Hi, next project: a walking humanoid robot that comes with its own wheeled hoist. The customer is a rental firm that sends robots to trade fairs and school halls, about 100 sets a year. Their units get bumped, dragged down corridors and set up by temporary crews. A battery or a scraped limb cover must be changeable on site with hand keys. It only works indoors, in the dry. They also want a bright yellow hat on it that lifts off.

The numbers: their motion software expects 23 driven joints and 95 N m of peak torque at the knee. Each arm should hold 3 kg at the hand for a short lift, but the hands don't need to grip. Keep it under 1.45 m tall with the hat on. The robot should weigh less than 50 kg, and the whole set less than 80 kg. With the robot hanging in it, the hoist has to roll through a door 800 mm wide and 2 m high. One charge should last two hours at an average of 230 W, and nothing on the robot may reach 60 V.

It will fall over, so plan for it. The hoist has to hold 750 N all day and catch 1,900 N when the robot drops into slack ropes. One foot has to take a 1,900 N landing. Staff must be able to cut the drives at the robot and from across the room, and losing power must not drop it on the floor. We can spend about 25,000 euros a set on parts, machining and assembly. How you get there is up to you.

---

**What the falls and the weight limit ask for**

I budget 38 kg for the robot and 24 kg for the hoist. The 750 N is then twice the robot's weight, and 1,900 N is five times.

The knee sets the largest drive. On one leg with the knee bent 60°, the load line passes about 150 mm from the knee, so 373 N × 0.15 m = 56 N m. The 95 N m peak covers that. On two legs each knee needs 28 N m, which a drive rated at 32 N m can hold.

**Let the hoist do the work of 23 brakes**

Without power the joints go limp. A brake in every joint would prevent that, but at perhaps 80 euros each it costs 1,800 euros a robot and adds mass to every limb. The hoist has to catch falls anyway, so it is also meant to hold the robot when the power goes, once the safeguards listed below exist. There are no brakes.

**Three sizes of one joint drive**

One size everywhere would be simplest to stock. The bought motor, gear and bearing parts of the largest size weigh 1.13 kg, so 23 sets come to 26 kg, against 12.7 kg for three sizes. That would push the robot past 50 kg.

- **L**, 32 N m rated and 95 peak: hip pitch and knee, 4 per robot.
- **M**, 18 and 54 N m: waist, hip roll, hip yaw and shoulder pitch, 7 per robot.
- **S**, 17 and 30 N m: the other arm joints and the ankles, 12 per robot.

All have an outer-rotor motor, a planetary reducer with a hollow sun (29:1, 42.8:1 and 48.6:1) and one large-bore output bearing. At L, 32 N m / 29 / 0.9 asks 1.23 N m of the motor. Supply and network run through the hollow shafts and a hollow knee axle from driver to driver, so no cable hangs outside a limb to be torn off. Hardened pins stop the waist, hip yaw, upper arm yaw and shoulder pitch just past their ranges, so nobody can wind the cables up there by hand.

**Hips and arms against their drives**

On one leg, hip roll carries a 21 kg trunk at 0.124 m and the other leg, about 8.5 kg, at 0.248 m. That is 46 N m, under M's peak but far over its rating. Walking puts that on each hip about half the time, which heats the drive like a steady 46 × √0.5 = 33 N m. M can't last at that, and even L's 32 N m falls just short, while adding mass and width. A stronger drive or hips closer together must be worked out before release.

An arm reaches 412 mm from shoulder to hand. Held out sideways, 3 kg gives 12.1 N m. The arm itself, taken as 2.2 kg at 0.19 m, adds 4.1. Shoulder roll is rated at 17 N m and shoulder pitch at 18. The elbow sees 6.1 N m from the load, and so does upper arm yaw when the upper arm is level and the elbow bent. Waist and hip yaw turn about nearly upright axes, so their torque goes mostly into acceleration.

**Keeping the drives out of the knee and foot**

A drive in the knee itself needs no linkage, but it would hang 340 mm below the hip. At 202 mm its inertia about the hip falls by (340/202)² = 2.8. So it sits high in the thigh and turns the shank through a parallelogram with 42 mm cranks, which keeps the torque 1:1.

The crank stays 20° off dead centre at both ends of the −5° to 135° range. There the rod carries 95 / (0.042 × sin 20°) = 6.6 kN. The rod runs 24.5 mm in front of the output bearing's middle, which would tilt that bearing with 160 N m. A cheek therefore closes the crank round the rod and runs in a second bearing in the outer thigh plate. The 10 mm pin, held on both sides, sees 42 MPa of shear.

At the ankle, standing on the toe tip takes 373 N × 0.112 m = 42 N m. One S drive per axis can't give that. Two S drives in the calf, each with a crank and rod, work together for pitch (57 N m peak) and opposed for roll (44 N m).

**A hoist that fits a door**

Two legs of 50 × 30 × 2 box tube pass either side of the robot, with a leaning mast behind and an electric ram under the boom. The worst case is a 1,900 N catch with the boom level:

- The mast, 60 × 60 × 2, carries 1,900 N × 0.56 m, or about 125 MPa in S235.
- The boom, 48 × 3, carries 1,900 N × 0.55 m, or 233 MPa. S235 would be at its yield, so the boom is S355.
- Fully lowered, the ram needs 1,900 N × 681 / 139 = 9.3 kN of its 10 kN.
- Each front castor takes 1,900 N × 704 / 815 / 2 = 820 N, and up to 70 N of the hoist's own weight. A castor for 80 kg holds 785 N and would be overloaded, so all four are rated 150 kg, or 1,470 N.

If one rope takes the whole catch, it pulls inward at about 35° off the vertical and bends a spreader arm with about 470 N m. A 25 mm tube with 5 mm walls then stands at 350 MPa, practically the yield of S355. With 3 mm walls it would be far past it. The hanger's M12 shank would bend first, though, as it hinges in one plane only.

**Supply and stopping**

Eleven lithium cells in series reach 46.2 V full. Fourteen would reach 58.8 V and leave no room for braking energy. Above 50 V a chopper sends that energy into a resistor. The pack holds 460 Wh and sits in the back of the chest. The power board fuses five branches, and a guard keeps fingers off it. A button behind the neck and a hand-held radio stop each open the drive supply in two channels, which latch until someone presses start. The computer stays on.

**Processes for 100 sets a year**

Most loaded links are milled from 7075, and drive housings are turned and then milled. Cast links would need tooling for runs of a few hundred at most. To save set-ups and stock, the shank, knee rod and thigh plates each serve both legs.

There are about twenty different covers. Moulds at perhaps 8,000 euros each would add 1,600 euros to every first-year robot. Printing the covers in PA12 powder needs no tooling and allows one-off spares for rental damage. The hat is printed too and simply rests on the head. The hoist is sawn, bent and welded steel tube, powder coated.

Motors, reducers, bearings, battery, computer, camera, ram and castors are bought.

**Building and servicing it**

Each drive is built and closed on the bench. The waist drive goes into its column and onto the pelvis, then come the chest frame, the arms and the legs, each limb built outward from its first drive. Cables are plugged in as the drives go in, because some sockets are shut in later. Then come the limb covers, and last the chest shells with the battery, and the head. The battery comes out after four hatch screws, four pack screws and one plug.

**Check against the brief**

- 23 joints: met.
- Walking: missed for lasting use, as hip roll heats like a steady 33 N m against its rated 18. It needs the stronger drive or the closer hips named above.
- Knee, 95 N m: met at the motor's peak; 32 N m lasting.
- 3 kg per hand: about 16 of 17 N m at the shoulder; to be tested.
- Height: met, 1.31 m to the top of the hat's pompoms with the legs straight.
- Mass: met on the 38 + 24 kg budget. The pieces may add up to 42 + 28 kg, still inside the limits; to be weighed.
- Door: met, 680 mm over swung-out castor pedals and 1.71 m with the boom fully up.
- Two hours: 460 Wh / 230 W = 2.0 h from a new pack, with no reserve, so missed as the cells age. It needs a larger pack, for which room in the chest has to be found.
- Under 60 V: met by the pack, at 46.2 V; braking peaks, which the chopper should hold near 50 V, are to be tested.
- Hoist, 750 N: met while both ropes carry it, with the boom at 92 of 355 MPa and the ram at 3.7 of 10 kN. Missed on one rope: 750 N × 0.243 m = 182 N m, and the hanger's shank yields at 109. The new hanger must cure that too.
- Hoist, 1,900 N catch: missed at the hanger if one rope takes it all. The mast, boom, ram and castors hold, but a spreader arm reaches its yield. The cure for both is a hanger that tilts both ways without the spreader striking the boom's fork, and then a proof load.
- Foot landing, 1,900 N: missed at hip roll, on the toe tip and on a bent knee, otherwise to be tested. Beyond about 510 N at the toe tip the ankle is driven back, and under the full 1,900 N so is a knee bent more than about 19°. Hip roll gives way however the foot lands, as five times 46 N m is 230, against its peak of 54. The controller brings the foot down flat, with the load close to the ankle and the knee nearly straight, which limits how the robot may step; the ropes must catch the trunk as it tips, and any other landing. Meeting the brief takes a hip roll stop for 230 N m, or the buyer's agreement that the ropes share the landing; both are open.
- Stops: met at the robot; the radio stop's range is to be tested. Power loss: missed. On short ropes the hoist catches the robot, but unhooked or with the boom low it would drop. So the ropes must come off only with a hand key and the drives may run only while the boom is high enough for the ropes to catch it; the ropes' fastening and that interlock have to be worked out.
- Site changes with hand keys: met for the battery. The limb covers are screwed on from outside, but those round the hip pitch drives go on before the legs, so reaching their screws is to be tested.
- Bumps and temporary crews: not shown; a knock test and a set-up trial are needed.
- Indoor, dry use: met; there is no ingress protection.
- 25,000 euros: not costed; parts, machining and assembly have to be priced before release. Leaving out the brakes, printing the covers and sharing parts between legs serve it.

Weak spots I accept: limb cables twist over short lengths and are wearing parts. Above 30° of toe lift the controller narrows ankle roll to ±10°. Near those corners the ankle crank's lever gets short, so the controller also caps the torque there.

Two I don't accept: hip roll runs above its rating on one leg, and at 42 kg it needs 51 of 54 N m; and the hoist's hanger hinges in one plane only, so a catch on one rope could bend it and drop the robot on someone.

The model that follows doesn't have the new hanger, a hip roll fit for walking, the larger battery pack or the rope and boom safeguards yet. It can't be released until they are in, the one-foot landing is settled and the hoist has held its proof load. The landing rule goes into the controller before the robot first walks.

design.py (build123d, millimetres) builds the pieces and their assembly, and ends with product, the parts list, where each made piece names the folder of its shop programs. Its other words: bodies: what moves as one, the first standing still; joins: how the copies of a body hold; joints: a tree, each at 0 in the pose drawn; loops: pins that close a linkage; couples: gears, screws, belts and cables; cables: drawn only; order: each copy with the way it comes from, and how far; show: about six seconds of the product at work; carries: the load of its use; yearly: how many are made in a year; spec: the ratings, loads, sizes and flows of such a product; drives: what moves each axis; tools: tool points with their payload; balances: it walks, flies, swims or balances; harnesses: wires and cables with their ends, holds and runs, cut to length; tolerances: datums, sizes and fits that matter, by piece. Part 1 of 6:

FILE: design.py
import math
from bisect import bisect
from collections import defaultdict
from dataclasses import dataclass
from functools import cache
from itertools import accumulate

from build123d import *


@dataclass(frozen=True)
class Drive:
    """One size of joint actuator. Z is its axis, the output face lies at 0, depths count backward from it."""

    size: str
    d: float  # housing
    lip: float  # depth of the output bearing's front
    bearing: tuple  # output bearing: bore, outside, width
    disc_d: float  # output disc
    pilot_d: float
    out_pcd: float
    out_m: float
    dowel_d: float
    gear_d: float
    gear_l: float
    module: float
    teeth: tuple  # sun, the planets' rear and front rows, fixed ring, output ring
    ring_pcd: float  # screws and dowels through the ring gear's flange
    ring_m: float
    pin_d: float
    stator: tuple  # bore, outside, length
    rotor_d: float
    bell_d: float
    shaft_bearing: str
    tube_d: float  # cable tube
    mount_m: float
    front_pcd: float
    rear_pcd: float
    small_m: float  # screws of carrier, board and cap
    wall_t: float  # a link's wall in front of the housing
    board: str
    rated: float  # N m
    peak: float
    speed: float  # degrees a second
    amps: float  # in each phase, at the rated torque

    disc_t = property(lambda a: a.lip + a.bearing[2])
    disc_end = property(lambda a: a.disc_t - RACE_SPIGOT)
    ring_front = property(lambda a: a.disc_t + RACE_SPIGOT)
    housing_front = property(lambda a: a.ring_front + RING_FLANGE)
    web_end = property(lambda a: a.disc_t + a.out_m + 0.5)
    gear_end = property(lambda a: a.disc_t + a.gear_l)
    gear_step = property(lambda a: (a.web_end + a.gear_end) / 2)  # between the two rows of teeth
    rotor_front = property(lambda a: a.gear_end + 0.5)
    stator_front = property(lambda a: a.gear_end + 3.5)
    stator_end = property(lambda a: a.stator_front + a.stator[2])
    housing_end = property(lambda a: a.stator_end + 2.5)
    length = property(lambda a: a.housing_end + CARRIER_T)
    room_d = property(lambda a: a.bell_d + 1.5)
    pitches = property(lambda a: [a.module * count for count in a.teeth])
    cup_d = property(lambda a: a.pitches[4] + 8 * a.module)  # outside of the output ring

    @property
    def ratio(a):
        sun, rear, front, fixed, output = a.teeth
        return round((1 + fixed / sun) / (1 - fixed * front / (rear * output)), 1)


@dataclass(frozen=True)
class Saddle:
    """A link that sits on one output and cradles the next actuator across it. X points to that output, Z is the cradled axis."""

    on: Drive
    holds: Drive
    reach: float  # from the cradled axis to the output that carries it
    front: float  # from the joint's centre to the cradled output face
    foot_d: float
    foot_l: float


@dataclass(frozen=True)
class Yoke:
    """A link that hangs on a cradled output and carries the next actuator in line with the limb. X runs down the limb."""

    saddle: Saddle
    top: float
    end: float
    d: float
    strap_w: float
    strap_t: float
    way_w: float  # cable way

    drive = property(lambda y: y.saddle.holds)
    back = property(lambda y: y.saddle.front + y.drive.wall_t)
    face = property(lambda y: y.back + y.strap_t)
    head_end = property(lambda y: y.top + 21)
    window = property(lambda y: y.top + 11)


# Standard sizes
PITCH = {2: 0.4, 2.5: 0.45, 3: 0.5, 4: 0.7, 5: 0.8, 6: 1.0, 8: 1.25, 10: 1.5, 12: 1.75}
CLEARANCE = {2: 2.4, 2.5: 2.9, 3: 3.4, 4: 4.5, 5: 5.5, 6: 6.6, 8: 9, 10: 10.5, 12: 12.5}
COUNTERBORE = {2: 4.3, 2.5: 5.1, 3: 6.2, 4: 7.6, 5: 9.4}
CAP_HEAD = {2: 3.8, 2.5: 4.5, 3: 5.5, 4: 7, 5: 8.5, 6: 10, 10: 16}
BALL_BEARINGS = {"6800": (10, 19, 5, 12.9), "6802": (15, 24, 5, 17.9)}  # bore, outside, width, inner ring
SLIP, PRESS, RUN = 0.04, 0.02, 0.05  # on the diameter: pilots and bonded seats, press fits, plain bearings
BEARING_PRESS = 0.01  # journals in ball bearings are ground to m5
PIN_POSITION, PILOT_POSITION = 0.02, 0.03  # diameters of the zones for the axes of reamed pin holes, and of the pilots beside them
END_PLAY = 0.1  # at each thrust face of a plain bearing
LEAD_IN = 0.5
COVER_GAP = 0.3
PLUG_RIBS = 0.08

# Actuators
S = Drive("S", d=60, lip=2, bearing=(35, 47, 7), disc_d=40, pilot_d=18, out_pcd=27, out_m=3, dowel_d=4, gear_d=48, gear_l=15, module=0.5, teeth=(30, 27, 24, 84, 81),
          ring_pcd=53, ring_m=2, pin_d=2.5, stator=(23, 41, 15), rotor_d=45, bell_d=47, shaft_bearing="6800", tube_d=7, mount_m=3, front_pcd=53, rear_pcd=54, small_m=2,
          wall_t=4.5, board="small", rated=17, peak=30, speed=960, amps=6.3)
M = Drive("M", d=84, lip=4, bearing=(50, 66, 8), disc_d=58, pilot_d=24, out_pcd=36, out_m=4, dowel_d=5, gear_d=69, gear_l=18, module=0.6, teeth=(41, 28, 25, 97, 94),
          ring_pcd=75, ring_m=3, pin_d=3, stator=(30, 60, 13), rotor_d=65, bell_d=68, shaft_bearing="6802", tube_d=12, mount_m=4, front_pcd=75, rear_pcd=77, small_m=2.5,
          wall_t=6, board="large", rated=18, peak=54, speed=840, amps=5.8)
L = Drive("L", d=104, lip=4, bearing=(70, 86, 8), disc_d=78, pilot_d=32, out_pcd=54, out_m=5, dowel_d=6, gear_d=89, gear_l=20, module=0.7, teeth=(43, 35, 29, 113, 107),
          ring_pcd=95, ring_m=3, pin_d=3, stator=(36, 80, 13), rotor_d=86, bell_d=89, shaft_bearing="6802", tube_d=12, mount_m=4, front_pcd=114, rear_pcd=97, small_m=2.5,
          wall_t=6, board="large", rated=32, peak=95, speed=710, amps=8.7)
FACE_GAP = 0.5  # the output stands proud of the housing
CARRIER_T, RECESS_DEPTH, BOARD_T, TUBE_WALL = 5, 2.5, 1.6, 0.5
GEAR_EFFICIENCY = 0.9
SUN_SEAT, SUN_DOG = 8, 3  # the sun's seat on the rotor shaft, and the slot across its end
RING_FLANGE, RACE_SPIGOT = 2.5, 1.5  # the ring gear's flange, and the spigots of ring gear and output ring at the output bearing
NIP = 0.15  # gap that leaves the screws' force on the bearing's rings, which are up to 0.12 under their width
RING_DOWELS, MOUNT_DOWELS, RING_DOWEL_L, DOWEL_IN = (75, 255), (15, 195), 14, 5  # degrees round the housing, length, and how far they reach into it
DOWEL_SLOT = 0.5  # a dowel's radial travel in its slot of the ring gear's flange
STOP_PINS = {S: (4, 14), M: (5, 16)}  # hard stops: hardened pins that bear the drive's peak torque
STOP_SEATS, STOP_PIN_AT, STOP_OVER, STOP_PLAY = (15, 195), 105, 5, 0.5  # degrees round the housing, round a yaw output and past the range; room round the pin
STOP_FINGER_AT, STOP_FINGER = 15, (41, 5, 7)  # the shoulder's stop: degrees round the output; reach, width and root radius
TUBE_FRONT, RING_LIP = 2.5, 0.5  # the cable tube's shoulder in the disc, and the encoder ring's on the tube
DISC_T, BELL_LIP, BELL_PRESS = 2.5, 0.6, 0.07  # the rotor shaft's disc, and the bell's lip and interference on it
LINER_WALL, LINER_BARB, TUBE_BUSH = 0.2, 0.5, (0.5, 4)  # the bush's wall and length
RING_T, RING_PROUD = 2.5, 1  # the rotor's encoder ring: its length on the shaft, and how far it stands past the shaft's end toward its sensor
OUTPUT_RING_T, RING_OVER_BOARD = 3.2, 0.3  # the output's encoder ring
FLANGE_D, FLANGE_T = 124, 6  # size L only
PILOT_L, PILOT_PLAY, PILOT_RELIEF = 8, 0.1, 0.2  # the fitted band before that flange, its play in a milled seat, and that of the actuator in front of it
SIX = range(30, 360, 60)  # output screws and the housing's front threads
THROUGH_BOLTS = range(0, 360, 60)
FLANGE_BOLTS = [22.5 + 45 * k for k in range(8)]
KNEE_BOLTS = FLANGE_BOLTS[:3] + FLANGE_BOLTS[5:]
FLANGE_TAPS = (-45, 45, 135, 225)
GEAR_SCREWS, DOWEL_AT = (0, 120, 240), (180,)
CARRIER_SCREWS, CAP_SCREWS, BOARD_SCREWS = (30, 150, 270), (90, 210, 330), (60, 180, 300)
BOARDS = {  # driver boards: outside, bore, screw circle and holes, recess under it, radii of the motor pads, the two sockets and the motor leads' hole; the rotor's encoder ring and its poles
    "small": dict(d=48, bore=10, pcd=42.5, hole=2.2, recess=38, pads=15, sockets=15, leads=20, lead_hole=4, ring=15, poles=20),
    "large": dict(d=68, bore=15, pcd=61, hole=2.7, recess=56, pads=21, sockets=20, leads=30, lead_hole=5, ring=20, poles=24),
}
SOCKET_IN, SOCKET_OUT, SOCKET_FUSED = 120, 240, 195  # degrees round the board; only the large one has the fused outlet
LEAD_PITCH, LEAD_OFFSET = 2.6, 4  # between the motor pads; the carrier's slot runs this far inward from the leads' hole
LEAD_BOSS, LEAD_OUT = (5.5, 2.5, 2), 3  # potted lead-out of the stator, and how far it stands inside that hole
CAP_H, CAP_WALL = 30, 2

# Electrics
BUS_VOLTS = 46.2
BUS_PINS = {"small": ["VBUS", "GND", "NETP", "NETN"], "large": ["VBUS", "GND", "VBUS", "NETP", "GND", "VBUS", "GND", "NETN"]}
MOTOR_LEADS = ["U", "V", "W", "NTC", "GND"]
BRANCHES = {"J2": (16, 9), "J3": (16, 9), "J4": (10, 1.5), "J5": (10, 3), "J6": (10, 3)}  # time-lag fuse and lasting current, A: left leg, right leg, waist, left arm, right arm
MAIN_FUSE, OUTLET_FUSE, LOGIC_FUSE, OUTLET_AMPS, LOGIC_AMPS = 30, 7, 4, 2.5, 2
PACK_AMPS = LOGIC_AMPS + sum(amps for _, amps in BRANCHES.values())
BRAKE_OHMS, BRAKE_FUSE = 3.3, 4
BRAKE_PINS = ["BRAKE_FEED", "BRAKE", "TEST1", "COOL"]  # the resistor, and its thermal switch at the head of the first stop loop
STOP_BUTTON_PINS = ["COOL", "LOOP1", "TEST2", "LOOP2"]
POWER_SOCKETS = {"J1": (21, 1), "J2": (18, -1), "J3": (-18, -1), "J4": (3, -1), "J5": (49, 1), "J6": (-47, 1), "J7": (37, 1), "J8": (-30, 1), "J9": (2, 1), "J10": (-13, 1),
                 "J11": (-35, -1), "J12": (66, -1), "J13": (-66, -1), "J14": (51, -1), "J15": (-51, -1)}  # place across the power board, and its upper or lower edge
FUSE_HOLDERS = {"J2": (30, -26), "J3": (-30, -26), "J4": (0, -26), "J5": (52, 26), "J6": (-52, 26)}

# Skeleton; heights count from the hip centres
HIP_X, HIP_TILT = 124, 15
THIGH, SHANK, ANKLE_H = 340, 270, 40
KNEE_DRIVE = 202  # below the hip centre
KNEE_LINK = THIGH - KNEE_DRIVE
WAIST_Z, SHOULDER_Z = 102, 380
HIP = Saddle(on=L, holds=M, reach=53, front=32, foot_d=78, foot_l=2)
SHOULDER = Saddle(on=M, holds=S, reach=49, front=22, foot_d=58, foot_l=11)
ELBOW = Saddle(on=S, holds=S, reach=48, front=26, foot_d=61, foot_l=11)
HIP_YOKE = Yoke(HIP, top=47, end=80, d=98, strap_w=60, strap_t=10, way_w=8.5)
UPPER_ARM = Yoke(SHOULDER, top=37, end=107, d=60, strap_w=44, strap_t=7, way_w=5.5)
FOREARM = Yoke(ELBOW, top=37, end=80, d=60, strap_w=44, strap_t=7, way_w=5.5)
WAIST_RANGE, HIP_YAW_RANGE, ARM_YAW_RANGE = 150, 150, 105  # each way
OUT_GRIP = 6  # metal under the heads of output screws
GROOVE_W, GROOVE_DEPTH, BUNDLE, CLIP_L = 12, {"large": 7.5, "small": 5.5}, {"waist": 7, "large": 4.4, "small": 3}, 6
CLIP_SLIT, BRIDGE_FOOT, BRIDGE_EYE = 1.2, 6, (6, 10)  # the network pair is threaded first, then the supply wires snap in one by one; heights of a cable bridge
TIE_WAY, TIE_WALL = (1.6, 3.5), 2  # room for a cable tie, and the wall that it draws the leg feeds against
SLEEVE_WALL, SLEEVE_SCREW, SLEEVE_THREAD = 3, 7, 6.5
CONE_L, CONE_END_D, CONE_BORE, HAND_L, HAND_D, HAND_SCREW = 56, 46, 36, 77, 54, 48

HOIST_LOAD, LANDING_LOAD = 750, 1900  # N: twice the robot's weight, and five times for a landing or a fall into slack tethers

THIGH_FORWARD = {"right": 8, "left": 3}
RIGHT_SHANK_BACK = 4.5
ARM_OUT, ELBOW_BENT = 3, 10
ARM_ASIDE = 70  # the hands hang close by the hips, and are lifted this far before waist or hip goes through its range

# Pelvis and waist
PELVIS_R, PELVIS_W, PELVIS_TOP, PELVIS_ROOF = 64, 100, 95, 72
COLUMN_D, COLUMN_WALL, COLUMN_TOP, COLLAR_D, COLLAR_Z, COLUMN_PCD = 110, 2.5, 205, 132, 172, 120
BUMPER_D, BUMPER_H, BUMPER_STUD = 30, 24, 8
KEY_HOLE = (4.5, 30)
WAIST_STOP_PCD, WAIST_STOP_AT = 96, -45
IMU_SIZE, IMU_PITCH, IMU_Z = (36, 22, 10), 28, 83

# Thigh: X runs down it from the knee drive, Z points outward
THIGH_GAP, THIGH_PLATE_T = 64, 7
THIGH_R, KNEE_R, THIGH_TAPER, THIGH_TOP_W = 64, 30, 8, 100
BLOCK_H = 26
BLOCK_SCREWS, BLOCK_DOWELS = [(-58, y) for y in (-41, -24, 24, 41)], [(-48, y) for y in (-43, 43)]
THIGH_DOWEL, THIGH_DOWEL_OUT, THIGH_COUNTERBORE, THIGH_THREAD = (6, 20), 6, (10.5, 3), 13.5
SPACER_AT, SPACER_L, SPACER_T, SPACER_PITCH = 50, 32, 14, 18  # above the knee
THIGH_COVER_T, COVER_SCREW_X, COVER_SCREW_PITCH = 3.5, -57, 24
KNEE_CRANK, CRANK_AT_STRAIGHT, CRANK_T, CRANK_W = 42, 25, 12, 24  # the crank stays 20 degrees off dead centre at both ends of the range
ROD_T, ROD_EYE_R, ROD_BEND = 8, 14, (98, -1, 19)  # the bend clears the axle: its place along the rod, its front and its back
KNEE_CAP_D, KNEE_CAP_T, KNEE_CAP_PILOT, KNEE_CAP_PCD = 44, 3, 24, 35
KNEE_CAP_SCREWS = (45, 135, 225, 315)
AXLE_D, AXLE_PRESS, AXLE_SHOULDER, AXLE_BORE, AXLE_OUTLET, AXLE_SPOT = 22, 0.07, 26, 10, 9.5, 8
KNEE_PIN_D, KNEE_PIN_L, ROD_BEARING = 10, 24, (19, 6, 16, 9)  # ISO 12240-1 GE10: outside, its width, ball, its width
FORK_GAP, FORK_EAR, FORK_R, FORK_FRONT = ROD_BEARING[3] + END_PLAY, 4.4, 11, -6  # the forks of crank and shank round the rod's eyes
CHEEK_BEARING, CHEEK_SEAT = (50, 65, 7, 55), 5.5  # 61810: bore, outside, width, inner ring; the seat's depth in the thigh plate
CHEEK_FLOAT = 0.2  # play in that seat: the bearing follows the crank's own axis, and retaining compound sets round it
CHEEK_POST, CHEEK_SCREWS, CHEEK_GRIP = (-34, 8, 18), (-12, 0), 11  # the post's ends along the crank, and its width
KNEE_JOURNAL, KNEE_PLAY = 15, 0.03
PIN_D, BUSH_WALL, BUSH_L, BUSH_RIM = 12, 1, 9, 4  # ISO 3547 flanged bushes
BUSH_D, KNEE_BUSH_D = PIN_D + 2 * BUSH_WALL, KNEE_JOURNAL + 2 * BUSH_WALL
KEY_WAYS = (124, 236)  # holes in the thigh block, through which the hip yaw actuator's bolts are reached in turn
TAIL_SCREWS, TAIL_CLIP = [(105, -17), (105, 17)], 90

# Shank and foot: Z up, Y backward
SHANK_W, SHANK_HEAD_R, SHANK_FRONT, SHANK_BACK, CALF_R, EAR_R = 36, 24, -42, 4, 34, 13
ANKLE_DRIVES = (100, 162)  # below the knee
CALF_SCREW_X, SHANK_GROOVE = 22, 8
SHIN_COVER, SHIN_SCREW = (31, -20, -86, -7), (-20, -48)  # half width, top, bottom and back; its screws
ANKLE_CRANK, ANKLE_CRANK_T, ANKLE_CRANK_W = 46, 11.5, 15
ANKLE_BOSS, ANKLE_BOSS_THREAD = 10, 10  # the crank's boss holds the rod clear of the calf when the toe is lifted and the foot rolled
BALL_D, BALL_W, EYE_D, EYE_W, EYE_L, ROD_D, ROD_IN = 16, 18, 22, 7, 30, 6, 12  # M6 rod ends
ROD_THREAD, ANKLE_PIN_L = 20, 35
ANKLE_RODS = (185, 126)  # between ball centres
FOOT_BALL = (34, -44, -10)  # from the ankle
CROSS_D, CROSS_W, CROSS_SPAN = 24, 16, 62
TOE_BLOCK_T, HEEL_BLOCK_T, FOOT_SCREW_X = 20, 12, 14
TOE, HEEL, FOOT_W, HEEL_W, FOOT_T, SOLE_T = 112, 82, 82, 66, 8, 5

# Chest frame
BASE_T, SIDE_X, SIDE_T, SIDE_FRONT, SIDE_BACK, SIDE_TOP, TOP_T, TOP_W = 6, 76, 8, -45, 50, 425, 5, 76
SHOULDER_SEAT, EDGE_THREAD, TIE_BAR_Y = 1, 12.5, -24
BASE_SCREWS_Y, TOP_SCREWS_Y, TRAY_SCREWS_Z, BATTERY_SCREWS_Z = (-34, 40), (-32, 32), (242, 340), (235, 325)
TRAY_T, TRAY_Z, TRAY_H, STANDOFF = 2, 291, 118, 8
POWER_BOARD, POWER_HOLES, POWER_Z = (148, 96), (138, 60), 300
GUARD_ROOM, GUARD_SKIRT, GUARD_TAB, GUARD_SCREWS = 15, 3.5, (60, -33), [(-38, 278), (-38, 322)]
CABLE_BAR, CABLE_BAR_Z, CABLE_RISER, CABLE_SEAT_Y = (14, 10), 316, 40, 3
SIDE_UNIT, SIDE_UNIT_PITCH, SIDE_UNIT_Z = (56, 28, 13), 48, 231  # braking resistor and stop receiver
COMPUTER, VESA = (117, 112, 37), 75
BATTERY, BATTERY_Y, BATTERY_PAD, BATTERY_PAD_Y, BATTERY_KEY_Z = (132, 74, 134), 53, (100, 26, 2), 57, 310
HATCH_W, HATCH_Z, HATCH_LUG_Y = 162, (211, 395), 91
HATCH_SCREWS = [(x, z) for x in (-74.5, 74.5) for z in (280, 370)]
HATCH_HOLE, HATCH_COUNTERBORE = 3.6, 6.5  # ISO 273 coarse for M3, and room for the head to shift with it
FAN, FAN_T, FAN_GUARD_T, FAN_PITCH, FAN_Z = 60, 15, 2, 50, 282
EYE_X = 60
EYE_RING, EYE_BASE, EYE_SLEEVE, EYE_HEAD, EYE_THREAD = (25, 45), (25, 9), (12, 5), (16, 5), 16  # swivel eye bolt M8: the ring's bore and outside; diameters and heights
SHELL_TOP_SCREWS, SHELL_FOOT_SCREWS, SHELL_FOOT_GRIP = (36, 18), (70, 20), 6.5

# Chest and head: rows of height, half width, front, back, fullness
CHEST = [(196, 86, -74, 90, 3.5), (212, 99, -81, 101, 4), (240, 106, -85, 105, 4), (310, 109, -87, 106, 4), (385, 113, -85, 102, 4), (410, 109, -75, 95, 4), (433, 95, -56, 82, 4)]
SHELL_WALL = 3
WINDOW_X, WINDOW_Z, WINDOW_W, WINDOW_H, WINDOW_TURN = 62, 284, 44, 112, 12
WINDOW_DISH = (11, 4)  # width and depth of the sunken rim
STOP_AT, STOP_POD_D, STOP_Z = (30, 62), 52, 452
NECK_D, NECK_BORE, NECK_PCD, NECK_TOP = 44, 22, 33, 474
NECK_SCREWS = (30, 150, 210, 330)
HEAD = [(452, 30, -38, 30, 2.5), (478, 44, -54, 46, 2.8), (510, 56, -63, 58, 3), (545, 60, -64, 63, 3), (572, 53, -56, 57, 2.6), (590, 37, -39, 41, 2.3), (599, 22, -23, 25, 2)]
HEAD_WALL = 2.5
FACE_Z, FACE_W, FACE_H = 516, 84, 84
BRACKET_Y, BRACKET_T, CAMERA_Z, CAMERA, CAMERA_PITCH = -22, 2.5, 532, (90, 25, 25), 45
HEAD_SCREWS = [(x, z) for x in (-28, 28) for z in (500, 562)]
HAT_D, HAT_H, BRIM_D, HAT_Z, HAT_TILT = 152, 92, 226, 540, 8
POMPOM_D, STALK_D, STALK_L, STALK_LEAN = 36, 2, 56, 48

# Hoist: X across, Y backward
HOIST_TURN, HOIST_X = 15, 14
LEG_X, LEG_FRONT, LEG_BACK, LEG_SECTION, LEG_Z = 272, -245, 630, (50, 30, 2), 97
CASTOR_IN, WHEEL_D, CASTOR_TRAIL = 30, 66, 24
BEAM_Y, BEAM_SECTION, BEAM_PLATE = 360, (100, 60, 3), (110, 70, 5)  # walls and end plates
MAST_SECTION, MAST_L, MAST_LEAN = (60, 60, 2), 1005, 14
MAST_PLATE, LUG_PAD = (120, BEAM_SECTION[0], 8), (160, 56, 5)  # doublers under the mast and under the ram's lug, welded along the tubes' corners
CHEEK_T, PIVOT_OVER, BAR_WALL, BAR_CAP_T, HINGE_PLAY = 5, 50, 2.5, 3, 0.3
FORK, FORK_OUT = (48, 85, 3, 12), 35  # plates at the boom's tip with the size of their pin, and how far that stands before the tube
HANGER_EYE, HANGER_W, HANGER_L, HANGER_PIN_L = 25, 14, 80, 55  # DIN 444 M12 on an ISO 7379 shoulder screw
HANGER_SWING, HANGER_SHIM = (-198, 18), 1  # untethered, it swings until the spreader meets the fork
THRUST_BEARING, THRUST_SUNK, CASTLE_NUT, COTTER_D = (12, 26, 9), 7, (18, 6, 10), 3  # 51101; DIN 979 M12: flats, height to the slots, height
SPREADER_BOSS, SPREADER_WALL, SPREADER_ROOT = (36, 44), 5, 12  # the arms' wall, and where they begin in the boss
RAM_STROKE, RAM_FORCE, RAM_SPEED = (-150, 50), 10000, 5  # from where it stands; N; mm a second
SLEEVES = {"Leg sleeve": (14, 1.5, LEG_SECTION), "Mast sleeve": (10, 1.5, MAST_SECTION)}  # diameter, wall, and the tube that it keeps a bolt from crushing
BOOM_D, BOOM_WALL, BOOM_R, BOOM_TIP, BOOM_Z = 48, 3, 150, 170, 1523
SPREADER_D, SPREADER_Z, SPREADER_TURN, SPREADER_TOP, SPREADER_BEND, SPREADER_R, SPREADER_DROP = 25, 1480, -12, 290, 65, 75, 62
HOOK_D, HOOK_L, HOOK_R, HOOK_TIP, GRIP_D, GRIP_L = 10, 180, 15, 12, 26, 72
HANDLE_D, HANDLE_AT, HANDLE_W, HANDLE_R, HANDLE_UP = 25, 785, 490, 60, 130
HANDSET, HANDSET_X = (46, 22, 120), 62  # the hoist's handset and the robot's radio stop hang on the handle


# ---------------------------------------------------------------- features

X, Y, Z = Vector(1, 0, 0), Vector(0, 1, 0), Vector(0, 0, 1)
UP = (Align.CENTER, Align.CENTER, Align.MIN)
DOWN = (Align.CENTER, Align.CENTER, Align.MAX)
FLIP = Rot(180, 0, 0)
SIDES = {"left": 1, "right": -1}


def sin(angle):
    return math.sin(math.radians(angle))


def cos(angle):
    return math.cos(math.radians(angle))


def frame(at=(0, 0, 0), z=Z, x=None):
    return Plane(origin=at, x_dir=x, z_dir=z).location


def lift(z):
    return Pos(0, 0, z)


def bolt_circle(pcd, angles, z=0, rear=False):
    """Places on a circle, each with its Z out of the face."""
    return [Rot(0, 0, angle) * Pos(pcd / 2, 0, z) * (FLIP if rear else Pos()) for angle in angles]


def moved(at, places):
    return [at * place for place in places]


def raised(places, z):
    return [place * lift(z) for place in places]


def drilled(places, d, depth):
    with Locations(*places):
        Cylinder(d / 2, depth, align=DOWN, mode=Mode.SUBTRACT)


def tapped(places, m, depth, run_out=3):
    """Blind threads, drilled a few pitches deeper."""
    drilled(places, m, depth)
    drilled(places, m - PITCH[m], depth + run_out * PITCH[m])


def counterbored(seats, m, grip, above):
    drilled(seats, CLEARANCE[m], grip)
    drilled(raised(seats, above), COUNTERBORE[m], above)


def countersunk(places, m, depth):
    """For ISO 10642 heads, flush."""
    drilled(places, CLEARANCE[m], depth)
    with Locations(*places):
        Cone(m / 2, 1.12 * m, 0.62 * m, align=DOWN, mode=Mode.SUBTRACT)


def seat(places, d, depth):
    """A fitting bore with its lead-in."""
    drilled(places, d, depth)
    with Locations(*places):
        Cone(d / 2, d / 2 + LEAD_IN, LEAD_IN, align=DOWN, mode=Mode.SUBTRACT)


def bosses(places, d, height):
    with Locations(*places):
        Cylinder(d / 2, height, align=UP)


def output_face(at, a, grip, depth):
    """What a link needs on an output disc: pilot bore, dowel hole and six counterbored holes. at is the disc's frame."""
    seat([at * FLIP], a.pilot_d, depth)
    drilled(moved(at, bolt_circle(a.out_pcd, DOWEL_AT, rear=True)), a.dowel_d, depth)
    counterbored(moved(at, bolt_circle(a.out_pcd, SIX, grip)), a.out_m, grip, depth - grip)


def stop_height(a):
    """How far a stop pin, which stands on the ring gear's flange, reaches into the link."""
    return STOP_PINS[a][1] - a.ring_front


def stop_groove(at, pcd, a, middle, limit):
    """The arc in which a stop pin runs. It ends a little past the joint's range, so that no hand can wind the cable up."""
    with BuildSketch(Plane(at)) as groove:
        SlotArc(Edge.make_circle(pcd / 2, start_angle=-limit - STOP_OVER, end_angle=limit + STOP_OVER).rotate(Axis.Z, middle), STOP_PINS[a][0] + STOP_PLAY)
    extrude(groove.sketch, -stop_height(a) - STOP_PLAY, mode=Mode.SUBTRACT)


def chamfered(corners):
    """The points of an outline whose corners are (r, z) or (r, z, chamfer)."""
    points = []
    for k, (r, z, *size) in enumerate(corners):
        for other in (corners[k - 1], corners[(k + 1) % len(corners)]) if size else ():
            share = size[0] / math.dist((r, z), other[:2])
            points.append((r + (other[0] - r) * share, z + (other[1] - z) * share))
        if not size:
            points.append((r, z))
    return points


def outline(corners, plane=Plane.XY):
    """A sketch of straight sides; a corner is (x, y) or (x, y, radius)."""
    area = sum(p[0] * q[1] - p[1] * q[0] for p, q in zip(corners, corners[1:] + corners[:1]))
    with BuildSketch(plane) as sketch:
        Polygon(*[c[:2] for c in corners][:: 1 if area > 0 else -1], align=None)
        for x, y, *radius in corners:
            if radius:
                fillet(sketch.vertices().sort_by_distance((x, y, 0))[0], radius[0])
    return sketch.sketch


def mirrored(half):
    """The corners of an outline from those on its +X side."""
    return half + [(-c[0], *c[1:]) for c in reversed(half)]


def half_section(corners):
    return outline(chamfered(corners), Plane.XZ)


def ring_section(bore, outside, z0, z1, edge=0.3):
    return half_section([(bore / 2, z0, edge), (outside / 2, z0, edge), (outside / 2, z1, edge), (bore / 2, z1, edge)])


def nearest(sketch, *points):
    return [sketch.vertices().sort_by_distance((x, y, 0))[0] for x, y in points]


def oval(z, half, front, back, n):
    """A closed curve at height z: an ellipse for n = 2, squarer as n grows."""
    turns = [k * math.pi / 400 for k in range(801)]
    power = lambda v: math.copysign(abs(round(v, 12)) ** (2 / n), v)
    fine = [Vector(half * power(math.sin(t)), (front + back) / 2 + (back - front) / 2 * power(math.cos(t)), z) for t in turns]
    run = [0, *accumulate((b - a).length for a, b in zip(fine, fine[1:]))]
    spots = [(bisect(run, s := run[-1] * k / 32) - 1, s) for k in range(32)]
    points = [fine[i] + (fine[i + 1] - fine[i]) * ((s - run[i]) / (run[i + 1] - run[i])) for i, s in spots]
    return Wire([Edge.make_spline(points, periodic=True, parameters=list(range(33)))])


def even(rows, count=16):
    """Rows at even steps, on curves that pass through the given ones without overshoot."""
    steps = [math.hypot(b[0] - a[0], max(abs(v - u) for u, v in zip(a[1:4], b[1:4]))) for a, b in zip(rows, rows[1:])]
    rates = [[(v - u) / h for u, v in zip(a, b)] for a, b, h in zip(rows, rows[1:], steps)]
    slopes = [rates[0], *([2 * p * q / (p + q) if p * q > 0 else 0 for p, q in zip(a, b)] for a, b in zip(rates, rates[1:])), rates[-1]]
    out = []
    for i in range(count):
        s, k = i * sum(steps) / (count - 1), 0
        while k < len(steps) - 1 and s > steps[k]:
            s, k = s - steps[k], k + 1
        t, h = s / steps[k], steps[k]
        out.append([(1 + 2 * t) * (1 - t) ** 2 * a + t * (1 - t) ** 2 * h * p + t * t * (3 - 2 * t) * b + t * t * (t - 1) * h * q
                    for a, b, p, q in zip(rows[k], rows[k + 1], slopes[k], slopes[k + 1])])
    return out


def sculpted(rows, wall=0.0):
    """A smooth solid along Z through rows of (z, half width, front, back, fullness); with wall, the room inside it."""
    rows, wires = even(rows), []
    for k, (z, *sizes, n) in enumerate(rows):
        a, b = rows[max(k - 1, 0)], rows[min(k + 1, len(rows) - 1)]
        inward = [way * wall * math.hypot(1, (b[i] - a[i]) / (b[0] - a[0])) for i, way in ((1, -1), (2, 1), (3, -1))]
        wires.append(oval(z, *(size + step for size, step in zip(sizes, inward)), n))
    return Solid.make_loft(wires)


def slab(z0, z1, size=600):
    return Solid.make_box(size, size, z1 - z0, Plane((-size / 2, -size / 2, z0)))


def bent_path(moves):
    """A centre line in XY that starts along X: a number is a straight, (angle, radius) a bend toward Y."""
    at, heading, edges = Vector(), 0, []
    for move in moves:
        along = Vector(cos(heading), sin(heading))
        if isinstance(move, tuple):
            angle, radius = move
            end = at + Vector(cos(heading + angle / 2), sin(heading + angle / 2)) * 2 * radius * sin(angle / 2)
            edges.append(Edge.make_tangent_arc(at, along, end))
            heading += angle
        else:
            end = at + along * move
            edges.append(Edge.make_line(at, end))
        at = end
    return Wire(edges)


# ---------------------------------------------------------------- actuators


def housing_profile(a):
    gear, room, shoulder = (a.gear_d + SLIP) / 2, a.room_d / 2, FLANGE_T - a.housing_end
    outside = [(a.d / 2, -a.housing_front, 0.3), (a.d / 2, -a.housing_end, 0.3)]
    if a is L:
        slim, pilot = (a.d - PILOT_RELIEF) / 2, (a.d - PILOT_PLAY) / 2
        outside = [(slim, -a.housing_front, 0.3), (slim, shoulder + PILOT_L + 1), (pilot, shoulder + PILOT_L), (pilot, shoulder), (FLANGE_D / 2, shoulder, LEAD_IN),
                   (FLANGE_D / 2, -a.housing_end, LEAD_IN)]
    return [(gear, -a.housing_front, 0.3), *outside, (room, -a.housing_end, 0.3), (room, 1 - a.gear_end), (gear, 2 - a.gear_end)]


def through_bolt_seats(a):
    return bolt_circle(a.rear_pcd, THROUGH_BOLTS, -FACE_GAP - a.mount_m - 0.5)


def ring_screws(a, depth):
    return bolt_circle(a.ring_pcd, range(0, 360, 30) if a is L else range(45, 360, 60), -depth)


def ring_dowels(a, depth):
    return bolt_circle(a.ring_pcd, RING_DOWELS, -depth)


def mount_dowels(a, depth, rear=False):
    """They seat and clock an actuator that is mounted by its rear."""
    return bolt_circle(a.rear_pcd, MOUNT_DOWELS, -depth, rear)


def stop_seats(a):
    """One takes the stop pin in a left limb, the other in a right one."""
    return bolt_circle(a.ring_pcd, STOP_SEATS)


def dowel_holes(places, d, depth=DOWEL_IN + 1):
    """Blind and reamed, drilled a little deeper."""
    drilled(places, d, depth)
    drilled(places, round(d - 0.2, 1), depth + 1)


def make_housing(a):
    """Takes the ring gear from the front and the motor from the rear. S and M are mounted by either end of the actuator, L by this flange."""
    with BuildPart() as housing:
        revolve(half_section(housing_profile(a)), Axis.Z)
        tapped(bolt_circle(a.rear_pcd, CARRIER_SCREWS, -a.housing_end, rear=True), a.small_m, 7)
        tapped(ring_screws(a, a.housing_front), a.ring_m, 7)
        dowel_holes(ring_dowels(a, a.housing_front), a.pin_d + PRESS)
        if a is L:
            drilled(bolt_circle(a.front_pcd, FLANGE_BOLTS, -a.housing_end, rear=True), CLEARANCE[a.mount_m], FLANGE_T)
            drilled(bolt_circle(a.front_pcd, FLANGE_TAPS, -a.housing_end, rear=True), 3, FLANGE_T)  # M3, for a cover
            with BuildSketch(Plane.XY.offset(-a.housing_end)):  # cable notch
                with Locations((-a.d / 2 - 0.3, 0)):
                    RectangleRounded(20, 22, 5.5, align=(Align.MAX, Align.CENTER))
            extrude(amount=FLANGE_T, mode=Mode.SUBTRACT)
        else:
            drilled(through_bolt_seats(a), CLEARANCE[a.mount_m], a.length)
            dowel_holes(mount_dowels(a, a.housing_end, rear=True), a.pin_d + PRESS)
    return housing.part


def bearing_housing_profile(a):
    lip, race, rear = a.disc_d / 2 + 1, (a.bearing[1] + SLIP) / 2, NIP - a.ring_front
    outside = (a.d - PILOT_RELIEF if a is L else a.d) / 2
    return [(lip, -FACE_GAP), (outside, -FACE_GAP, LEAD_IN), (outside, rear, 0.3), (race, rear, 0.3), (race, -a.lip), (lip, -a.lip)]


def make_bearing_housing(a):
    """Its screws clamp the output bearing's outer ring against the ring gear, and that against the housing.
    The encoder's zero is taken with a gauge that is pinned into the open ends of the dowel holes and onto the output's dowel."""
    with BuildPart() as housing:
        revolve(half_section(bearing_housing_profile(a)), Axis.Z)
        counterbored(ring_screws(a, a.lip + 1), a.ring_m, a.disc_t, a.lip + 1)
        drilled(ring_dowels(a, 0), a.pin_d - PRESS, a.ring_front)
        if a is not L:
            drilled(bolt_circle(a.front_pcd, SIX), a.mount_m, a.ring_front)  # tapped through
            drilled(stop_seats(a), STOP_PINS[a][0] + PRESS, a.ring_front)  # the pin is bonded, which leaves the bearing's seat round
            with BuildSketch(Plane.XY.offset(through_bolt_seats(a)[0].position.Z)):  # notches for the through bolts' heads
                with PolarLocations(a.rear_pcd / 2 + 5, len(THROUGH_BOLTS)):
                    SlotCenterToCenter(10, COUNTERBORE[a.mount_m])
            extrude(amount=10, mode=Mode.SUBTRACT)
            drilled(through_bolt_seats(a), CLEARANCE[a.mount_m], a.disc_t)
    return housing.part


def output_disc_profile(a):
    bore, mouth, pilot, journal = (a.tube_d + SLIP) / 2, a.tube_d / 2 - TUBE_WALL, (a.pilot_d - SLIP) / 2, (a.bearing[0] - SLIP) / 2
    return [(mouth, -2), (mouth + 4, 2), (pilot, 2, LEAD_IN), (pilot, 0), (a.disc_d / 2, 0, 0.3), (a.disc_d / 2, -a.lip, 0.3), (journal, -a.lip),
            (journal, -a.disc_end, LEAD_IN), (bore, -a.disc_end, 0.3), (bore, -TUBE_FRONT), (mouth, -TUBE_FRONT)]


def make_output_disc(a):
    """Its screws clamp the output bearing's inner ring against the reducer's output ring. The flared bore leads the cable out of the tube."""
    with BuildPart() as disc:
        revolve(half_section(output_disc_profile(a)), Axis.Z)
        drilled(bolt_circle(a.out_pcd, SIX), a.out_m, a.disc_t)  # tapped through
        drilled(bolt_circle(a.out_pcd, DOWEL_AT), a.dowel_d - PRESS, a.disc_t)
        countersunk(bolt_circle(a.out_pcd, GEAR_SCREWS), a.out_m, a.disc_t)
    return disc.part


def stator_carrier_profile(a):
    race, width = BALL_BEARINGS[a.shaft_bearing][1] + SLIP, BALL_BEARINGS[a.shaft_bearing][2]  # the outer rings are bonded in
    hub, spigot, recess, bore = (a.stator[0] - SLIP) / 2, (a.room_d - SLIP) / 2, BOARDS[a.board]["recess"] / 2, round(race) / 2 - 1
    web, floor, stop = -a.stator_end - 1, RECESS_DEPTH - a.length, -a.stator_front - 2 * width
    return [(race / 2, -a.stator_front, 0.3), (hub, -a.stator_front, LEAD_IN), (hub, -a.stator_end), (hub + 0.8, -a.stator_end), (hub + 0.8, web), (spigot, web, LEAD_IN),
            (spigot, -a.housing_end), (a.d / 2 - 0.1, -a.housing_end, 0.3), (a.d / 2 - 0.1, -a.length, 0.3), (recess, -a.length), (recess, floor),
            (bore, floor), (bore, stop), (race / 2, stop)]


def carrier_screw_seats(a):
    return bolt_circle(a.rear_pcd, CARRIER_SCREWS, -a.housing_end - 2.2, rear=True)


def make_stator_carrier(a):
    """Closes the housing. Its hub holds stator and rotor bearings, its back the driver board."""
    board = BOARDS[a.board]
    with BuildPart() as carrier:
        revolve(half_section(stator_carrier_profile(a)), Axis.Z)
        counterbored(carrier_screw_seats(a), a.small_m, CARRIER_T, CARRIER_T)
        drilled(bolt_circle(board["pcd"], BOARD_SCREWS, -a.length, rear=True), a.small_m, 7)  # tapped through
        if a is not L:
            drilled(bolt_circle(a.rear_pcd, CAP_SCREWS, -a.length, rear=True), a.small_m, CARRIER_T)  # tapped through
            drilled(bolt_circle(a.rear_pcd, THROUGH_BOLTS, -a.length, rear=True), CLEARANCE[a.mount_m], CARRIER_T)
            drilled(mount_dowels(a, a.length, rear=True), a.pin_d - PRESS, CARRIER_T)
        with BuildSketch(Plane.XY.offset(-a.length)):  # way for the motor leads
            with Locations((board["leads"] - LEAD_OFFSET / 2, 0)):
                SlotCenterToCenter(LEAD_OFFSET, 6)
        extrude(amount=7, mode=Mode.SUBTRACT)
    return carrier.part


def rotor_journal(a):
    """Its diameter and its two ends."""
    return BALL_BEARINGS[a.shaft_bearing][0] + BEARING_PRESS, RECESS_DEPTH - a.length, -a.stator_front


def rotor_rim(a):
    """The press seat of the bell on the shaft's disc: its diameter and its two ends."""
    return a.stator[1] + 1 + BELL_PRESS, -a.rotor_front - DISC_T, -a.rotor_front - BELL_LIP


def rotor_seat(a):
    """The magnet ring's seat in the bell: its diameter and its two ends."""
    return a.rotor_d + SLIP, 1.5 - a.stator_end, -a.stator_front


def rotor_shaft_profile(a, stock=0):
    """stock: left on the journal and the disc's rim for grinding."""
    shaft, journal, (rim, back, step) = BALL_BEARINGS[a.shaft_bearing][0] / 2, rotor_journal(a)[0] / 2 + stock, rotor_rim(a)
    bore, bush, sun, front, rear = a.tube_d / 2 + 0.3, a.tube_d / 2 + TUBE_BUSH[0], shaft - SLIP / 2, -a.rotor_front, RECESS_DEPTH - a.length
    return [(bore, front + SUN_SEAT), (sun, front + SUN_SEAT, 0.3), (sun, front), (a.stator[1] / 2 - 1.2, front), (a.stator[1] / 2 - 1.2, step), (rim / 2 + stock, step, 0.2 + stock),
            (rim / 2 + stock, back), (shaft + 1.2, back), (shaft + 1.2, -a.stator_front), (journal, -a.stator_front),
            (journal, rear, 0.3 + stock), (bush, rear, 0.2), (bush, rear + TUBE_BUSH[1]), (bore, rear + TUBE_BUSH[1] + 0.2)]


def make_rotor_shaft(a):
    """Hollow shaft with the disc that carries the bell. The slot across its end drives the sun."""
    with BuildPart() as shaft:
        revolve(half_section(rotor_shaft_profile(a)), Axis.Z)
        with Locations(lift(SUN_SEAT - a.rotor_front)):
            Box(a.d, SUN_DOG, SUN_DOG, align=DOWN, mode=Mode.SUBTRACT)
    return shaft.part


def rotor_bell_profile(a):
    (bore, rim, shoulder), grip, step, front = rotor_seat(a), (a.stator[1] + 1) / 2, rotor_rim(a)[2], -a.rotor_front
    return [(grip - 1.5, front), (a.bell_d / 2, front, 0.3), (a.bell_d / 2, rim), (bore / 2, rim, 0.3), (bore / 2, shoulder), (grip, shoulder, 0.3), (grip, step), (grip - 1.5, step)]


def make_rotor_bell(a):
    """Pressed onto the shaft's disc up to its lip. The magnet ring is bonded into it over its whole length, against a shoulder."""
    with BuildPart() as bell:
        revolve(half_section(rotor_bell_profile(a)), Axis.Z)
    return bell.part


def tube_end(a):
    return a.length + BOARD_T + RING_OVER_BOARD + OUTPUT_RING_T - RING_LIP


def make_cable_tube(a):
    """Turns with the output: keeps the cable off the rotor shaft and carries the output encoder's ring. A bush in the shaft steadies its rear end."""
    with BuildPart() as tube:
        with BuildSketch(Plane.XY.offset(-TUBE_FRONT)):
            Circle(a.tube_d / 2)
            Circle(a.tube_d / 2 - TUBE_WALL, mode=Mode.SUBTRACT)
        extrude(amount=TUBE_FRONT - tube_end(a))
    return tube.part


def make_output_encoder(a):
    """Magnet ring on a steel hub, pushed onto the tube up to its lip at Z = 0. The driver board comes off over it."""
    bore, lip, outside = (a.tube_d - PRESS) / 2, a.tube_d / 2 - TUBE_WALL, (BOARDS[a.board]["bore"] - 0.5) / 2
    with BuildPart() as ring:
        revolve(half_section([(lip, 0), (lip, -RING_LIP), (outside, -RING_LIP), (outside, OUTPUT_RING_T - RING_LIP), (bore, OUTPUT_RING_T - RING_LIP, 0.2), (bore, 0)]), Axis.Z)
    return ring.part


def make_tube_liner(a):
    """Thin, slit PTFE sleeve that keeps the twisting cable off the metal. It goes in rolled up; one end lies in the disc's flare, the other springs open behind the encoder ring."""
    r, end = a.tube_d / 2 - TUBE_WALL, -tube_end(a) - RING_LIP
    with BuildPart() as liner:
        revolve(half_section([(r, -2), (r + 3, 1), (r + 3 - LINER_WALL, 1 + LINER_WALL), (r - LINER_WALL, LINER_WALL - 2), (r - LINER_WALL, end - LINER_WALL),
                              (r + LINER_BARB, end - LINER_BARB), (r + LINER_BARB, end), (r, end)]), Axis.Z)
        Box(a.d, LINER_WALL, 3 * a.length, align=(Align.MIN, Align.CENTER, Align.CENTER), mode=Mode.SUBTRACT)
    return liner.part


def make_driver_board(size):
    board = BOARDS[size]
    with BuildPart() as pcb:
        Cylinder(board["d"] / 2, BOARD_T, align=UP)
        drilled([lift(BOARD_T)], board["bore"], BOARD_T)
        drilled(bolt_circle(board["pcd"], BOARD_SCREWS, BOARD_T), board["hole"], BOARD_T)
        drilled([Pos(board["leads"], 0, BOARD_T)], board["lead_hole"], BOARD_T)
    return pcb.part


def cap_screw_seats(a):
    return bolt_circle(a.rear_pcd, CAP_SCREWS, -a.length - 3.5, rear=True)


def make_drive_cap(a):
    """Dome over a driver board and its two plugs, with a notch for the incoming cable."""
    r, rim, top, edge = a.d / 2 - COVER_GAP, BOARDS[a.board]["d"] / 2 + 0.7, -a.length - CAP_H, 15
    with BuildPart() as cap:
        revolve(outline([(rim, -a.length), (r, -a.length), (r, top, edge), (0, top), (0, top + CAP_WALL), (r - CAP_WALL, top + CAP_WALL, edge - CAP_WALL),
                         (r - CAP_WALL, -a.length - 3.5), (rim, -a.length - 3.5)], Plane.XZ), Axis.Z)
        with BuildSketch(Plane.XY.offset(-a.length - 3.5)):  # slots for the key, which also vent the board
            with PolarLocations(a.rear_pcd / 2 + 5, len(CAP_SCREWS), CAP_SCREWS[0]):
                SlotCenterToCenter(10, COUNTERBORE[a.small_m] + COVER_GAP)
        extrude(amount=-CAP_H, mode=Mode.SUBTRACT)
        drilled(cap_screw_seats(a), CLEARANCE[a.small_m], 3.5)
        with Locations((r, 0, -a.length)):
            Box(16, GROOVE_W, 17, align=DOWN, mode=Mode.SUBTRACT)
    return cap.part

def make_ring(bore, outside, z0, z1, edge=0.3):
    """Bearing rings and magnet rings, by their catalogue sizes."""
    with BuildPart() as ring:
        revolve(ring_section(bore, outside, z0, z1, edge), Axis.Z)
    return ring.part


def make_stator(a):
    """Laminated core with its potted windings."""
    bore, outside, length = a.stator
    with BuildPart() as stator:
        revolve(ring_section(bore, outside - 3, -a.stator_end, -a.stator_front), Axis.Z)
        with BuildSketch(Plane.XY.offset(1.5 - a.stator_end)):
            Circle(outside / 2)
            Circle(outside / 2 - 3, mode=Mode.SUBTRACT)
            with PolarLocations(outside / 2, 18):
                Rectangle(2.4, 1.5, mode=Mode.SUBTRACT)
        extrude(amount=length - 3)
        with BuildSketch(Plane.XY.offset(-a.stator_end)):  # takes the leads past the rotor's rim into the carrier
            with Locations((BOARDS[a.board]["leads"] - LEAD_OUT, 0)):
                SlotOverall(*LEAD_BOSS[:2], rotation=90)
        extrude(amount=-LEAD_BOSS[2])
    return stator.part


# The bought reducer is a Wolfrom set: the sun drives three stepped planets, whose rear row rolls in the fixed ring and whose front row
# drives the output ring. Its gears are drawn at their pitch circles, and the planets' free cage goes with the output
def make_reducer_ring(a):
    """Fixed ring gear. Its flange is screwed and dowelled between the two housings, and its spigot bears on the output bearing's outer ring.
    The spigots alone centre it: the flange is ordered with two radial slots, in line with its axis within PIN_POSITION, whose flanks pass its torque to the dowels."""
    room, spigot, body, teeth = a.cup_d / 2 + 0.25, a.bearing[1] / 2, a.gear_d / 2, a.pitches[3] / 2
    rim = min(body - 0.1, room + 1.5)
    with BuildPart() as ring:
        revolve(half_section([(room, -a.disc_t), (spigot, -a.disc_t, 0.2), (spigot, -a.ring_front), (a.d / 2 - 0.1, -a.ring_front), (a.d / 2 - 0.1, -a.housing_front),
                              (body, -a.housing_front), (body, -a.housing_front - 2), (rim, -a.housing_front - 3), (rim, -a.gear_end, LEAD_IN), (teeth, -a.gear_end),
                              (teeth, -a.gear_step - 0.5), (room, -a.gear_step - 0.5)]), Axis.Z)
        drilled(ring_screws(a, a.ring_front), CLEARANCE[a.ring_m], RING_FLANGE)
        with BuildSketch(Plane.XY.offset(-a.ring_front)):
            with Locations(*ring_dowels(a, 0)):
                SlotCenterToCenter(DOWEL_SLOT, a.pin_d + PRESS)
        extrude(amount=-RING_FLANGE, mode=Mode.SUBTRACT)
        if a is not L:
            drilled(through_bolt_seats(a), CLEARANCE[a.mount_m], a.length)
    return ring.part


def make_reducer_output(a):
    """Output ring gear on its web. The spigot enters the output bearing's inner ring, and the shoulder bears on it."""
    bore, spigot, shoulder, teeth = a.tube_d / 2 + 0.5, (a.bearing[0] - SLIP) / 2, a.disc_d / 2 - 0.5, a.pitches[4] / 2
    with BuildPart() as cup:
        revolve(half_section([(bore, -a.disc_end - NIP), (spigot, -a.disc_end - NIP, 0.2), (spigot, -a.disc_t), (shoulder, -a.disc_t), (shoulder, -a.disc_t - 0.5),
                              (a.cup_d / 2, -a.disc_t - 0.5), (a.cup_d / 2, -a.gear_step), (teeth, -a.gear_step), (teeth, -a.web_end), (bore, -a.web_end)]), Axis.Z)
        drilled(bolt_circle(a.out_pcd, GEAR_SCREWS), a.out_m, a.web_end)  # tapped through
        drilled(bolt_circle(a.out_pcd, DOWEL_AT), a.dowel_d, a.web_end)
    return cup.part


def make_reducer_sun(a):
    shaft, bore, teeth, rear = BALL_BEARINGS[a.shaft_bearing][0] / 2, a.tube_d / 2 + 0.3, a.pitches[0] / 2, -a.rotor_front
    with BuildPart() as sun:
        revolve(half_section([(bore, rear + SUN_SEAT + 2), (shaft + 1.5, rear + SUN_SEAT + 2), (shaft + 1.5, -a.gear_step), (teeth, -a.gear_step), (teeth, rear), (shaft, rear, 0.3),
                              (shaft, rear + SUN_SEAT + 0.5), (bore, rear + SUN_SEAT + 0.5)]), Axis.Z)
        with BuildSketch(Plane.XY.offset(rear + SUN_SEAT + 0.5)):  # two dogs
            Rectangle(2 * shaft + 1, SUN_DOG - 0.1)
            Circle(bore, mode=Mode.SUBTRACT)
        extrude(amount=-SUN_DOG)
    return sun.part


def make_reducer_carrier(a):
    """Three stepped planets on their cage."""
    sun, rear, front = a.pitches[:3]
    with BuildPart() as planets:
        revolve(ring_section(sun + rear - 8, sun + rear + 8, -a.web_end - 1, -a.web_end), Axis.Z)
        bosses(bolt_circle(sun + rear, BOARD_SCREWS, -a.web_end - 0.5, rear=True), front - 0.2, a.gear_step - a.web_end)
        bosses(bolt_circle(sun + rear, BOARD_SCREWS, -a.gear_step - 0.5, rear=True), rear - 0.2, a.gear_end - a.gear_step - 0.5)
    return planets.part


def make_rotor_encoder(a):
    """Magnet ring on a steel hub, which also holds the shaft against the rear bearing. The field of its many poles dies away before it reaches the output's sensor."""
    shaft, _, width, _ = BALL_BEARINGS[a.shaft_bearing]
    front, rear, bore, rim = -a.stator_front - 2 * width, RECESS_DEPTH - a.length, (shaft + SLIP) / 2, BOARDS[a.board]["ring"] / 2
    with BuildPart() as ring:
        revolve(half_section([(bore, front), (bore + 1.2, front), (bore + 1.2, rear + RING_T), (rim, rear + RING_T), (rim, rear - RING_PROUD), (bore, rear - RING_PROUD)]), Axis.Z)
    return ring.part


# ---------------------------------------------------------------- saddles and yokes of hips, shoulders and elbows


def saddle_foot(s):
    """The frame of the output disc that carries the saddle."""
    return frame((s.reach, 0, 0), -X, -Z)


def saddle_face(s):
    return s.front - FACE_GAP + s.holds.wall_t


def groove_floor(s):
    return s.holds.d / 2 + GROOVE_DEPTH[s.holds.board]


def stop_finger(s, r, below):
    """A rib behind the shoulder. It meets the pitch actuator's stop pin 2 degrees past each end of the range, so that the arm can't be swung over the top."""
    reach, width, root = STOP_FINGER
    with BuildSketch(Plane(saddle_foot(s) * lift(below) * Rot(0, 0, STOP_FINGER_AT))) as finger:
        Circle(r)
        Rectangle(reach, width, align=(Align.MIN, Align.CENTER))
        fillet(nearest(finger, *[(r, side * width / 2) for side in (-1, 1)]), root)
        fillet(finger.vertices().group_by(Axis.X)[-1], 1)
    return finger.sketch


def make_saddle(s):
    a, r = s.holds, s.holds.d / 2
    half, body_end = r + 0.5, s.reach - s.foot_l
    with BuildPart() as saddle:
        with BuildSketch(Plane.YZ.offset(0.45 * r)):  # cradle
            Circle(half)
            Rectangle(2 * half, saddle_face(s), align=(Align.CENTER, Align.MIN))
        extrude(amount=body_end - 0.45 * r)
        bosses([saddle_foot(s)], s.foot_d, s.foot_l)
        if s is SHOULDER:
            extrude(stop_finger(s, s.foot_d / 2, 0), s.foot_l)
            extrude(stop_finger(s, half, s.foot_l), body_end - 0.45 * r)
        split(bisect_by=Plane.XY.offset(saddle_face(s)), keep=Keep.BOTTOM)
        with BuildSketch(Plane.XY.offset(saddle_face(s))):  # wall that the actuator's front is screwed to
            Circle(half)
            Rectangle(body_end, 2 * half, align=(Align.MIN, Align.CENTER))
        extrude(amount=-a.wall_t)
        drilled([lift(s.front - FACE_GAP)], a.d + 0.1, 2 * a.d)
        drilled([lift(saddle_face(s))], a.disc_d + 2, a.wall_t)
        with BuildSketch(Plane.XY):  # cable groove under the actuator
            SlotOverall(2 * groove_floor(s), GROOVE_W)
        extrude(amount=-a.d, mode=Mode.SUBTRACT)
        countersunk(bolt_circle(a.front_pcd, SIX, saddle_face(s)), a.mount_m, a.wall_t)
        output_face(saddle_foot(s), s.on, OUT_GRIP, s.reach - 0.4 * r)
        if s is ELBOW:
            stop_groove(saddle_foot(s) * FLIP, S.ring_pcd, S, -STOP_PIN_AT, ARM_YAW_RANGE)
    return saddle.part


def yoke_end(y):
    """The frame of the actuator that the yoke carries."""
    return frame((y.end + y.drive.length, 0, 0), X, Z)


def yoke_cover_screws(y):
    return [Pos(y.window, side * 14, y.face) for side in (-1, 1)]


def sleeve_screws(r):
    """Two for the sleeve's half on +Z, then two for the other."""
    return [Rot(angle, 0, 0) * Pos(HIP_YOKE.end - SLEEVE_SCREW, 0, r) for angle in (-30, 30, 150, 210)]


def make_yoke(y):
    a, r, half = y.drive, y.d / 2, y.strap_w / 2
    with BuildPart() as yoke:
        with BuildSketch(Plane.YZ.offset(y.top)) as head:
            Circle(r)
            Rectangle(y.strap_w, r + 20, align=(Align.CENTER, Align.MIN))
            fillet(nearest(head, *[(side * half, math.sqrt(r * r - half * half)) for side in (-1, 1)]), 11)
        extrude(amount=y.head_end - y.top)
        split(bisect_by=Plane.XY.offset(y.face), keep=Keep.BOTTOM)
        bosses([frame((y.head_end, 0, 0), X)], y.d - (2 * SLEEVE_WALL if y is HIP_YOKE else 0), y.end - y.head_end)
        with BuildSketch(Plane.XY.offset(y.back)):  # strap
            Circle(half)
            Rectangle(y.top, y.strap_w, align=(Align.MIN, Align.CENTER))
        extrude(amount=y.strap_t)
        bosses([lift(y.saddle.front)], a.disc_d, a.wall_t)
        seat([frame((y.end, 0, 0), X)], BOARDS[a.board]["d"] + (3 if a is M else 1), y.end - y.top - 3)  # room for the driver's plugs
        tapped(moved(yoke_end(y), bolt_circle(a.rear_pcd, THROUGH_BOLTS, -a.length)), a.mount_m, 12.5)
        dowel_holes(moved(yoke_end(y), mount_dowels(a, a.length)), a.pin_d + PRESS)
        output_face(lift(y.saddle.front), a, yoke_grip(y), y.face - y.saddle.front)
        with BuildSketch(Plane.XY.offset(y.face)):  # cable way down the strap
            with Locations((y.window / 2, 0)):
                Rectangle(y.window, y.way_w)
        extrude(amount=-GROOVE_DEPTH[a.board], mode=Mode.SUBTRACT)
        drilled([Pos(y.window, 0, y.face)], 14, y.face)
        tapped(yoke_cover_screws(y), 3, 6.5)
        if y is HIP_YOKE:
            tapped(sleeve_screws(r - SLEEVE_WALL), 3, SLEEVE_THREAD)
    return yoke.part


def yoke_grip(y):
    return 11 if y is HIP_YOKE else OUT_GRIP
